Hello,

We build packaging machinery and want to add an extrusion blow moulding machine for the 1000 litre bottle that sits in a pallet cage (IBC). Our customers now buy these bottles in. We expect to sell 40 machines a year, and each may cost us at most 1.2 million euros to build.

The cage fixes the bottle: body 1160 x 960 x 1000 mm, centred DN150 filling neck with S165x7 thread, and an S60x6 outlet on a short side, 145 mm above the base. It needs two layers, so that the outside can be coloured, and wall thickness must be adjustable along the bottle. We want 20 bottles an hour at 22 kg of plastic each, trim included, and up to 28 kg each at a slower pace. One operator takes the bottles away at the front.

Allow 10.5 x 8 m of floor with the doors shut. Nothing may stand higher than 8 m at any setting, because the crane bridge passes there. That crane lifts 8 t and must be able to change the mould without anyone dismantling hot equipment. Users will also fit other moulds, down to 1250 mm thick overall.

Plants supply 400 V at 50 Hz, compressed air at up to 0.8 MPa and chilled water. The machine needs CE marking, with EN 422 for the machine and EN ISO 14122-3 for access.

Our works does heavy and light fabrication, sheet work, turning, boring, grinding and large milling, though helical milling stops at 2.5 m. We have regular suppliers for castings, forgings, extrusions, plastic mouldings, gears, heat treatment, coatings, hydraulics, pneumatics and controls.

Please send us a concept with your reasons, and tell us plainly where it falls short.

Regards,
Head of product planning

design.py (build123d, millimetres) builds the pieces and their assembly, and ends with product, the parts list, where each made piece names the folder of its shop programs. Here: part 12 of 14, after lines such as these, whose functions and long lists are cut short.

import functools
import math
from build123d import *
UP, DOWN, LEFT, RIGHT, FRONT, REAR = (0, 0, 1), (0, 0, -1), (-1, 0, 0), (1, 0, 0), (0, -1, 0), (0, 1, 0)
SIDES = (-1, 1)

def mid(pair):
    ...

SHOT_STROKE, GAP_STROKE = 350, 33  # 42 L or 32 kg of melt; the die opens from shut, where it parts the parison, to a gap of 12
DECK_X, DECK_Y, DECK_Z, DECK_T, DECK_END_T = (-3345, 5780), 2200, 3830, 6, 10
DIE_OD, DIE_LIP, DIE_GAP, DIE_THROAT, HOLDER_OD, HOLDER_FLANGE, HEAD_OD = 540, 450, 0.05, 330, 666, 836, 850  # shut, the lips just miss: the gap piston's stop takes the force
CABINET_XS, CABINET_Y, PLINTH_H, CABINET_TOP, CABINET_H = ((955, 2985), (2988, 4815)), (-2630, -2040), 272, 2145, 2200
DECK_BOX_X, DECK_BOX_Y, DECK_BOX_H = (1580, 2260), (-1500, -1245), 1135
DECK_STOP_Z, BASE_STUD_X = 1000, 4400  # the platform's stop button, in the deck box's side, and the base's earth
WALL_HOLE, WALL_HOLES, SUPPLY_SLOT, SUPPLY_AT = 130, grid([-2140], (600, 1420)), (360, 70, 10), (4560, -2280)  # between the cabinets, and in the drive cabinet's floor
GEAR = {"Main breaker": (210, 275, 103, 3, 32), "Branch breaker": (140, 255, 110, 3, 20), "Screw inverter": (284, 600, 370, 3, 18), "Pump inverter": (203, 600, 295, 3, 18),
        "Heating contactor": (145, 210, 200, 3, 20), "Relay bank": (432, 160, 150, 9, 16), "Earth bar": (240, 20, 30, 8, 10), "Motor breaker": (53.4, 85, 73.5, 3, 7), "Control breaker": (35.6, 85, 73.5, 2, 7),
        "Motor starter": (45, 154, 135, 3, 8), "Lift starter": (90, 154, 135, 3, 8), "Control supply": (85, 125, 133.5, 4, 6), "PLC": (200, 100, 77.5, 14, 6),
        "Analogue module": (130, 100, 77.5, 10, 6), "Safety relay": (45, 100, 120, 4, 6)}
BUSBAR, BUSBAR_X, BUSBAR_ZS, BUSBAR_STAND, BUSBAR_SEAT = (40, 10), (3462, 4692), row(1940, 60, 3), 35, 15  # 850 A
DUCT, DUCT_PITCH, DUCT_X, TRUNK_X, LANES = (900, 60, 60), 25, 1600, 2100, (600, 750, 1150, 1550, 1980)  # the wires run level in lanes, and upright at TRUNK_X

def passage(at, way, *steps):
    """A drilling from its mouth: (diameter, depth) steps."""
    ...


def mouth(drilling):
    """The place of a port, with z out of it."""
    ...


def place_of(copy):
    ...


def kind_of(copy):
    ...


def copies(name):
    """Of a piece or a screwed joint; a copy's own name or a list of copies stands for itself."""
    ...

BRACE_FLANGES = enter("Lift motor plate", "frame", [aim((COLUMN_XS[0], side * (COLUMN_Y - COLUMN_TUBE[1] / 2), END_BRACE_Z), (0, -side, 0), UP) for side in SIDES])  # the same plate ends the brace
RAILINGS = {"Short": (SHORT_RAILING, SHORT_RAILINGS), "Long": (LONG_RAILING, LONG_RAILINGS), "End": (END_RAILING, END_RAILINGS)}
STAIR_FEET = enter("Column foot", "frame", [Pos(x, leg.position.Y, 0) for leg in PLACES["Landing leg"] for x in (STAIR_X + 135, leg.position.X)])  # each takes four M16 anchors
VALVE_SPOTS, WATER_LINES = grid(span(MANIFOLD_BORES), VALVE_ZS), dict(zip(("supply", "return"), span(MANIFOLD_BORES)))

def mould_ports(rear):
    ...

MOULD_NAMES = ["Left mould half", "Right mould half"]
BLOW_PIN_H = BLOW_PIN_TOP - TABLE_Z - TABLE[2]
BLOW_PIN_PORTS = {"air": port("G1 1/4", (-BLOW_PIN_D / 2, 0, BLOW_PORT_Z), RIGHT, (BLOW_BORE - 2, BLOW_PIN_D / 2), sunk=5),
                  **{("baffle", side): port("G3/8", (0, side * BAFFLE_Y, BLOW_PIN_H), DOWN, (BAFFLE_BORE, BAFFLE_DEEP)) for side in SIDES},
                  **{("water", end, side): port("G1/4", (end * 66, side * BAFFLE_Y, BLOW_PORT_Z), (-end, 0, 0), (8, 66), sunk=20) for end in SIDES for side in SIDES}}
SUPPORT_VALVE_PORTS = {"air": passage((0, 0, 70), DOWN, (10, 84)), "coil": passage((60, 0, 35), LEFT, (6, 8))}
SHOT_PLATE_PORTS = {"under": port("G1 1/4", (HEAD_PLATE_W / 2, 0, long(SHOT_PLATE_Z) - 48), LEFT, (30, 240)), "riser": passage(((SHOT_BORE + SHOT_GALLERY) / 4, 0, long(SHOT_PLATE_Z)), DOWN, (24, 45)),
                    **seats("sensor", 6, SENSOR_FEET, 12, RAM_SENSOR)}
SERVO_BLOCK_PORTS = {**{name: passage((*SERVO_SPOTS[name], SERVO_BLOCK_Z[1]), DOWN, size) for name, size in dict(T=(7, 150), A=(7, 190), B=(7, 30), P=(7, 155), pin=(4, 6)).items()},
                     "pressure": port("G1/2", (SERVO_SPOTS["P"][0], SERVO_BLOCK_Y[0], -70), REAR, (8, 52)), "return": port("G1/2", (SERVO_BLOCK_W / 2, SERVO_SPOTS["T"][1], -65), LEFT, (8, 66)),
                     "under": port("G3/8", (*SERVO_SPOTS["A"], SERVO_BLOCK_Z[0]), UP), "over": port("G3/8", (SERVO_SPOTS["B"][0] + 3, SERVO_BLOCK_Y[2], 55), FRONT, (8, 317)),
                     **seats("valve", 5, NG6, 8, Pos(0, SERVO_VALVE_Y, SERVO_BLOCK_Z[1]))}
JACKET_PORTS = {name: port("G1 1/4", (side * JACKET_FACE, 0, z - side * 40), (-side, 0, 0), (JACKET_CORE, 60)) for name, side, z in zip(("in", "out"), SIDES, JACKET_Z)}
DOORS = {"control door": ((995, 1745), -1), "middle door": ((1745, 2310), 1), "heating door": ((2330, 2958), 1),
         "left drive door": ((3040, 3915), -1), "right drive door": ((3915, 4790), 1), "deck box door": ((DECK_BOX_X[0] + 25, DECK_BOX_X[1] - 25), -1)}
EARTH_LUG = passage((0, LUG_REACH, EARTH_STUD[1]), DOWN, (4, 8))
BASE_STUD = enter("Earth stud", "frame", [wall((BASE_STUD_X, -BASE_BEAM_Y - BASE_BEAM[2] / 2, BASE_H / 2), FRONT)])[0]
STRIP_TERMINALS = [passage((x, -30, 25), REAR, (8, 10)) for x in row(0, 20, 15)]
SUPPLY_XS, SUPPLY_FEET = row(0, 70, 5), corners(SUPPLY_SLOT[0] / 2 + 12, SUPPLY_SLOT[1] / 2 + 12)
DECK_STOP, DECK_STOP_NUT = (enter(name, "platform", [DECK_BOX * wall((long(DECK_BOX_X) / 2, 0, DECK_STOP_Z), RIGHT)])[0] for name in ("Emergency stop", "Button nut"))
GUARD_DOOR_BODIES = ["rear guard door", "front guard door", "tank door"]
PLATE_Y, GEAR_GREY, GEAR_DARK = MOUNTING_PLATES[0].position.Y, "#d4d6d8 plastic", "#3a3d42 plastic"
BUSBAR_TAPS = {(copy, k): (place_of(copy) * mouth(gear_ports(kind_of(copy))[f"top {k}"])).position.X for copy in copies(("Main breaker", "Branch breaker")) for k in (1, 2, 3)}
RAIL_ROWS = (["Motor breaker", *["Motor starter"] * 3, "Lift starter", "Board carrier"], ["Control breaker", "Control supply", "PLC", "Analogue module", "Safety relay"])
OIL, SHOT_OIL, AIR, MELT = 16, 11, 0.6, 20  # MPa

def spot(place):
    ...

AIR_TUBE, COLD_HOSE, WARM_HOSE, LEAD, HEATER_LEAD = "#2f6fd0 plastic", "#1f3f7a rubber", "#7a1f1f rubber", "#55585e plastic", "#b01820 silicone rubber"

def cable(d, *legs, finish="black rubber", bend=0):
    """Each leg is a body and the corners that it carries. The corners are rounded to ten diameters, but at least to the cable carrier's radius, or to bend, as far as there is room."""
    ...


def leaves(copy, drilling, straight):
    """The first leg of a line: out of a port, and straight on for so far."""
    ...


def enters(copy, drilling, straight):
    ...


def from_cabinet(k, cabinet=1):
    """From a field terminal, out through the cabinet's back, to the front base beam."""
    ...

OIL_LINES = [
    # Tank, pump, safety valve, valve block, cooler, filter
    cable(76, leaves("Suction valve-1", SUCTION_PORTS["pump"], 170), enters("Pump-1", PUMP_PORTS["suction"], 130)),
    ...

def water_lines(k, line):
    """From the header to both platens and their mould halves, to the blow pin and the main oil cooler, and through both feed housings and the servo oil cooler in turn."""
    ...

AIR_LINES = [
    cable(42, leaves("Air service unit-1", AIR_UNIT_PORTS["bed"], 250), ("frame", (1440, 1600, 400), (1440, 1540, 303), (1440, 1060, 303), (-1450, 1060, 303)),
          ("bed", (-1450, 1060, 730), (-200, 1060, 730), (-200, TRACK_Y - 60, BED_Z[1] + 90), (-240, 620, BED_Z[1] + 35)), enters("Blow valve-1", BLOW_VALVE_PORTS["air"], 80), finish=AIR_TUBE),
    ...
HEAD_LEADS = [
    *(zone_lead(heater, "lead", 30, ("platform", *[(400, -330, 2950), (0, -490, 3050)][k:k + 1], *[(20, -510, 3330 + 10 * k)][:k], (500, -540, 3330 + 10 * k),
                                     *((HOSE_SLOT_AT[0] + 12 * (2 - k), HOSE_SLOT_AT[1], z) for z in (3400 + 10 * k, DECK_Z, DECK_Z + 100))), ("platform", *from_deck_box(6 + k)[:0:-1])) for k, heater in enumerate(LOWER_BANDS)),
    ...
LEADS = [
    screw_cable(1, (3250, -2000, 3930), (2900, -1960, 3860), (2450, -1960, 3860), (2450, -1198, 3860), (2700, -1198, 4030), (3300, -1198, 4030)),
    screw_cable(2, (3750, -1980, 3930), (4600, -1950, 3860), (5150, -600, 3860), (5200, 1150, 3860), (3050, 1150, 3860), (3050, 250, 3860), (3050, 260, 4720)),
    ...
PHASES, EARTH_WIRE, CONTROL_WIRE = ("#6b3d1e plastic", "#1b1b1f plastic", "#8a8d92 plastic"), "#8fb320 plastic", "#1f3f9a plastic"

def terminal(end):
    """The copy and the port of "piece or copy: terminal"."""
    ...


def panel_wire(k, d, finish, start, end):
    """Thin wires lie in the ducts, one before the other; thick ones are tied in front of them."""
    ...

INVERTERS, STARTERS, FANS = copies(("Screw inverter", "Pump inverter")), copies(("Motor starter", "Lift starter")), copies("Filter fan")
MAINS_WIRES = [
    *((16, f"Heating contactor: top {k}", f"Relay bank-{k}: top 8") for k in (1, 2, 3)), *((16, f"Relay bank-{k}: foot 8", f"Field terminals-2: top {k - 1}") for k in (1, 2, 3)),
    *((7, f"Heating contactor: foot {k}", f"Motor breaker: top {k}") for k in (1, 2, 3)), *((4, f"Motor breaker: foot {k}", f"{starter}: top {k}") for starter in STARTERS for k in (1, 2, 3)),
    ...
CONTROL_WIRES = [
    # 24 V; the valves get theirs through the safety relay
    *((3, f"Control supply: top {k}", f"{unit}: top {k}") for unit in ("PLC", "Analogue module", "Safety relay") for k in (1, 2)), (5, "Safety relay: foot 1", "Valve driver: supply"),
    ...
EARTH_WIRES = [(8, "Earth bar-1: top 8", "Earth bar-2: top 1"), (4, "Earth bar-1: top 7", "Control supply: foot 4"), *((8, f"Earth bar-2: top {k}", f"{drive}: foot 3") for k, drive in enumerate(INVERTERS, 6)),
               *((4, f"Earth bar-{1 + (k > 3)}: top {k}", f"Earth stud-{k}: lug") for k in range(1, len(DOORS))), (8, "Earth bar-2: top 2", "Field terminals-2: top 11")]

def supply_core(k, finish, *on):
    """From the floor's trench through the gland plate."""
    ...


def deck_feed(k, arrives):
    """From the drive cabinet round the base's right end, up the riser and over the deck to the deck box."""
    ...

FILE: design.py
POWER_CABLES = [
    *(supply_core(k, finish, ("frame", (SUPPLY_AT[0] + SUPPLY_XS[k], SUPPLY_AT[1], 900)), enters(*terminal(f"Main breaker: foot {k}"), 200)) for k, finish in enumerate(PHASES, 1)),
    supply_core(0, EARTH_WIRE, enters(*terminal("Earth bar-2: foot 8"), 70)), supply_core(4, AIR_TUBE, enters("Field terminals-2", STRIP_TERMINALS[9], 70)),
    *(cable(GEAR[kind_of(copy)][4] - 2, ("frame", *((x, PLATE_Y - deep, BUSBAR_ZS[k - 1]) for deep in (BUSBAR_STAND + BUSBAR[1], 110)), (x, PLATE_Y - 110, BUSBAR_ZS[0] - 40)),
            enters(*terminal(f"{copy}: top {k}"), 40), finish=PHASES[k - 1]) for (copy, k), x in BUSBAR_TAPS.items()),
    *(cable(16, leaves(*terminal(f"Branch breaker-{n}: foot {k}"), 50), enters(*terminal(f"{drive}: top {k}"), 50), finish=finish) for n, drive in enumerate(INVERTERS, 1) for k, finish in enumerate(PHASES, 1)),
    *(cable(20, leaves(*terminal(f"Branch breaker-4: foot {k}"), 28 + 22 * k), enters(*terminal(f"Heating contactor: foot {k}"), 210 + 22 * k), finish=finish) for k, finish in enumerate(PHASES, 1)),
    *(cable(5, start, ("frame", (start[2].X, -2240, start[2].Z), (4760, -2240, start[2].Z), (4760, -2130 - 7 * k, start[2].Z), (4760, -2130 - 7 * k, LANES[0])), enters(*terminal("Field terminals-2: top 10"), 60), finish=PHASES[1], bend=20)
      for k, start in enumerate(leaves(*terminal(f"{fan}: plug"), 25) for fan in copies("Cabinet fan"))),
    *(deck_feed(k, arrives) for k, arrives in enumerate((3, 4, 8, 0, 1, 5))),
    cable(4, leaves(*terminal("Earth stud-6: lug"), 40), ("platform", (DECK_BOX_X[0] + 80, mid(DECK_BOX_Y), DECK_Z + 90)), enters("Field terminals-3", STRIP_TERMINALS[0], 60), finish=EARTH_WIRE),
    cable(6, from_cabinet(11, 2)[:-1], ("frame", (BASE_STUD_X, -1800, PLINTH_H)), enters(BASE_STUD, EARTH_LUG, 300), finish=EARTH_WIRE),
    cable(5, leaves(*terminal(f"{DECK_STOP}: plug"), 80), enters(*terminal("Field terminals-3: top 14"), 150), finish=CONTROL_WIRE),
]
PANEL_WIRES = [panel_wire(k, d, finish, *ends) for wires, finish in ((MAINS_WIRES, PHASES[1]), (CONTROL_WIRES, CONTROL_WIRE), (EARTH_WIRES, EARTH_WIRE)) for k, (d, *ends) in enumerate(wires)]
CABLES = [*OIL_LINES, *(hose for k, line in enumerate(WATER_LINES) for hose in water_lines(k, line)), *AIR_LINES, *LEADS, *HEAD_LEADS, *POWER_CABLES, *PANEL_WIRES]


def flow(medium, bar, bore, *ends):
    """An open passage between two (copy, port) ends."""
    inlet, outlet = (spot(place_of(copy) * mouth(drilling) * Pos(0, 0, -5)) for copy, drilling in ends)
    return {"of": medium, "bar": bar, "in": inlet, "out": outlet, "bore": bore}


DIE_MOUTH = "Die ring-1", passage((DIE_LIP / 2 - 4, 0, -6), UP)
FLOWS = [
    *({**flow("polyethylene melt", 10 * MELT, 2, (adapter, passage((0, 0, 0), UP)), DIE_MOUTH), "open": {"die gap": GAP_STROKE}, "shut": {"die gap": 0}} for adapter in ("Melt elbow-1", "Melt pipe-1")),
    flow("oil", 10 * OIL, 20, ("Shot plate-1", SHOT_PLATE_PORTS["under"]), ("Shot plate-1", SHOT_PLATE_PORTS["riser"])),
    flow("oil", 10 * OIL, 6, ("Servo valve block-1", SERVO_BLOCK_PORTS["pressure"]), ("Servo valve block-1", SERVO_BLOCK_PORTS["P"])),
    flow("air", 10 * AIR, 28, ("Blow pin-1", BLOW_PIN_PORTS["air"]), ("Blow pin-1", passage((0, 0, BLOW_PIN_H), DOWN))),
    flow("air", 10 * AIR, 8, ("Support air valve-1", SUPPORT_VALVE_PORTS["air"]), ("Core tip-1", passage((0, 0, 0), UP))),
    flow("water", 3, 25, *(("Feed housing-1", one) for one in JACKET_PORTS.values())),
    *(flow("water", 3, 15, *((f"{name}-1", mould_ports(side)[line]) for line in WATER_LINES)) for name, side in zip(MOULD_NAMES, SIDES)),
]


# ================================================================ Joins: each first piece, to those of the others that it touches

WALKWAYS, KICK_PLATES = ("Front walkway", "Rear walkway"), ("Front kick plate", "Rear kick plate", "End kick plate")
HALF_HOOPS = copies(("Long hoop", "End hoop"))
WELDS = [
    ("Rail bearer", "Inner base tie", "Outer base tie", "Base end plate", "Base cross beam"),
    *((beam, "Outer base tie", "Base cross beam", "Base end plate", "Base stiffener", "Base floor plate") for beam in ("Base beam", "Rear base beam")),
    ("Base beam", "Sill plate", "Front guard rail", "End guard rail", BASE_STUD), ("Rear base beam", "Rear guard rail", "End guard rail"),
    ("Base floor plate", "Base cross beam", "Shift bracket", "Pump bracket", "Main tank shell", "Accumulator block"), ("Rear base beam", "Service header"), ("Pump guard", "Pump bracket"),
    ("Column tube", "Column foot", "Column cheek", "Column cap", BRACE_FLANGES, "Motor beam", "Accumulator collar", "Carrier shoe-2"),
    ("Column cheek", "Column foot", "Column cap", "Side brace", "Rear brace", "Curtain strip", "Bay guard rail"),
    ("Lift motor plate", "Motor beam", "End brace"), ("Column cap", "Height rod guide"), ("Jack pad", "Height rod"),
    ("Deck girder", "Deck beam", "Deck end plate", "Large gusset", "Small gusset", WALKWAYS, "Hanger floor", "Hanger side"),
    ("Deck beam", "Deck joist", "Left joist", "Right joist", "Left deck plate", "Main deck plate"),
    ("Deck fascia", "Large gusset", "Small gusset", "Deck end plate", WALKWAYS, "Hanger front"), ("Deck end plate", "Right joist", "Loader bracket"),
    ("Hanger floor", "Hanger side", "Hanger front"),
    ("Main deck plate", "Head seat", "Skid runner", "Barrel stand", "Loader post"),
    (KICK_PLATES, "Railing post", "Short hoop", "Long hoop", "End hoop"),
    (WALKWAYS, "Large gusset", "Small gusset", KICK_PLATES, "Servo tank floor", "Accumulator block", "Shot valve block", "Deck box plate-1"),
    *((f"{kind} hoop", f"{kind} knee rail", "Railing post") for kind in RAILINGS), *zip(HALF_HOOPS[::2], HALF_HOOPS[1::2]),
    ("Stair stringer", "Stair tread", "Landing", "Stair handrail"), ("Stair handrail", "Stair knee rail"), ("Landing", "Landing leg", "Landing hoop"), ("Landing hoop", "Landing knee rail"), (*STAIR_FEET, "Stair stringer", "Landing leg"),
    ("Bed girder", "Bed tie", "Bed end plate", "Blow base plate"), ("Bed tie", "Pinion plate", "Blow base plate"), ("Blow base plate", "Tray post"), ("Pinion plate", "Rack guide"), ("Yoke stop", "Outer base tie"),
    ("Blow table", "Spreader cheek", "Spreader bracket"), (("Water manifold", "Water block"), "Water supply pipe", "Water return pipe"),
    ("Hopper flange", "Hopper side", "Hopper inlet side"), ("Loader", "Loader bracket", "Front chute", "Rear chute"),
    ("Take-out beam", "Take-out end", "Take-out tie", "Take-out stop", "Saddle cheek"), ("Saddle plate", "Saddle cheek"), ("Carriage plate", "Jaw cheek"), ("Jaw slide", "Jaw arm"), ("Hood", "Hood front", "Hood back"),
    ("Guard post", "Front guard rail", "Rear guard rail", "End guard rail", "Bay guard rail", "Curtain strip"), ("End guard rail", "Front guard rail", "Rear guard rail", "Guard end panel"), ("Rear guard rail", "Guard panel"),
    ("Bay guard rail", copies("Bay guard panel")[1:]), ("Guard hinge pin leaf", "Guard end panel", "Bay guard panel"), ("Guard hinge door leaf", *(door.capitalize() for door in GUARD_DOOR_BODIES[:2])),
    *((f"{kind} shell", f"{kind} plinth", f"{kind} front", f"{kind} roof", f"{kind} mounting plate") for kind in ("Control", "Drive")),
    ("Deck box shell", "Deck box plate", "Deck box front"), ("Control shell", "Tower bracket"), ("Control roof", "Carrier shoe"),
    ("Cabinet hinge pin leaf", "Control front", "Drive front", "Deck box front"), (("Cabinet hinge door leaf", "Earth stud"), *(door.capitalize() for door in DOORS)),
    ("Main tank shell", "Main tank end", "Main tank lid", "Main tank baffle", "Clean-out cover", "Suction valve"), ("Main tank end", "Main tank lid", "Main tank baffle"), ("Main tank lid", "Prefill standpipe"),
    ("Servo tank shell", "Servo tank floor", "Servo tank lid"), ("Servo tank shell-2", "Servo tank shell-1", "Cooler pad"), ("Accumulator clamp", "Servo tank shell-1"),
]
PANEL_DEVICES = ["Filter fan", "Zone controller", "Touch panel", "Parison panel", "Drive keypad", "Door handle"]
RAIL_DEVICES = list(dict.fromkeys(name for names in RAIL_ROWS for name in names))
SNAPPED = [*((door.capitalize(), *PANEL_DEVICES) for door in [*DOORS, *GUARD_DOOR_BODIES[:2]]), ("Top-hat rail", *RAIL_DEVICES), ("Board carrier", "Valve driver"),
           ("Drive roof", "Cabinet fan-1", "Cabinet fan-2"), ("Drive shell", "Cabinet fan-3")]
CLAMPED = [("Barrel", "Barrel heater", "Nose heater"), ("Die ring", "Die heater"), ("Die holder", "Holder heater", "Flange heater"), ("Chamber body", "Body heater"), ("Feed body", "Feed heater"),
           ("Link coupling", "Cross shaft", "Mid cross shaft", "Line shaft", "Right line shaft", "Jack worm", "Rear jack worm", "Jack take-off"), ("Sprocket", "Lift motor shaft", "Cross shaft")]
RESTING = [("Skid plate", "Skid runner")]
BONDED = [(("Touch panel", "Parison panel"), "Screen glass")]
PRESSED = [
    ("Mould guide pin", "Right mould half"),
    ("Mould guide bush", "Left mould half"), ("Pinion bush", "Pinion"), ("Sleeve dowel-1", "Feed body"), ("Sleeve dowel-2", "Outer sleeve"), ("Feed bush", "Feed housing"),
    ("Screw coupling", "Screw motor shaft", "Gearbox input"), ("Pump coupling", "Pump motor shaft", "Pump shaft"),
]
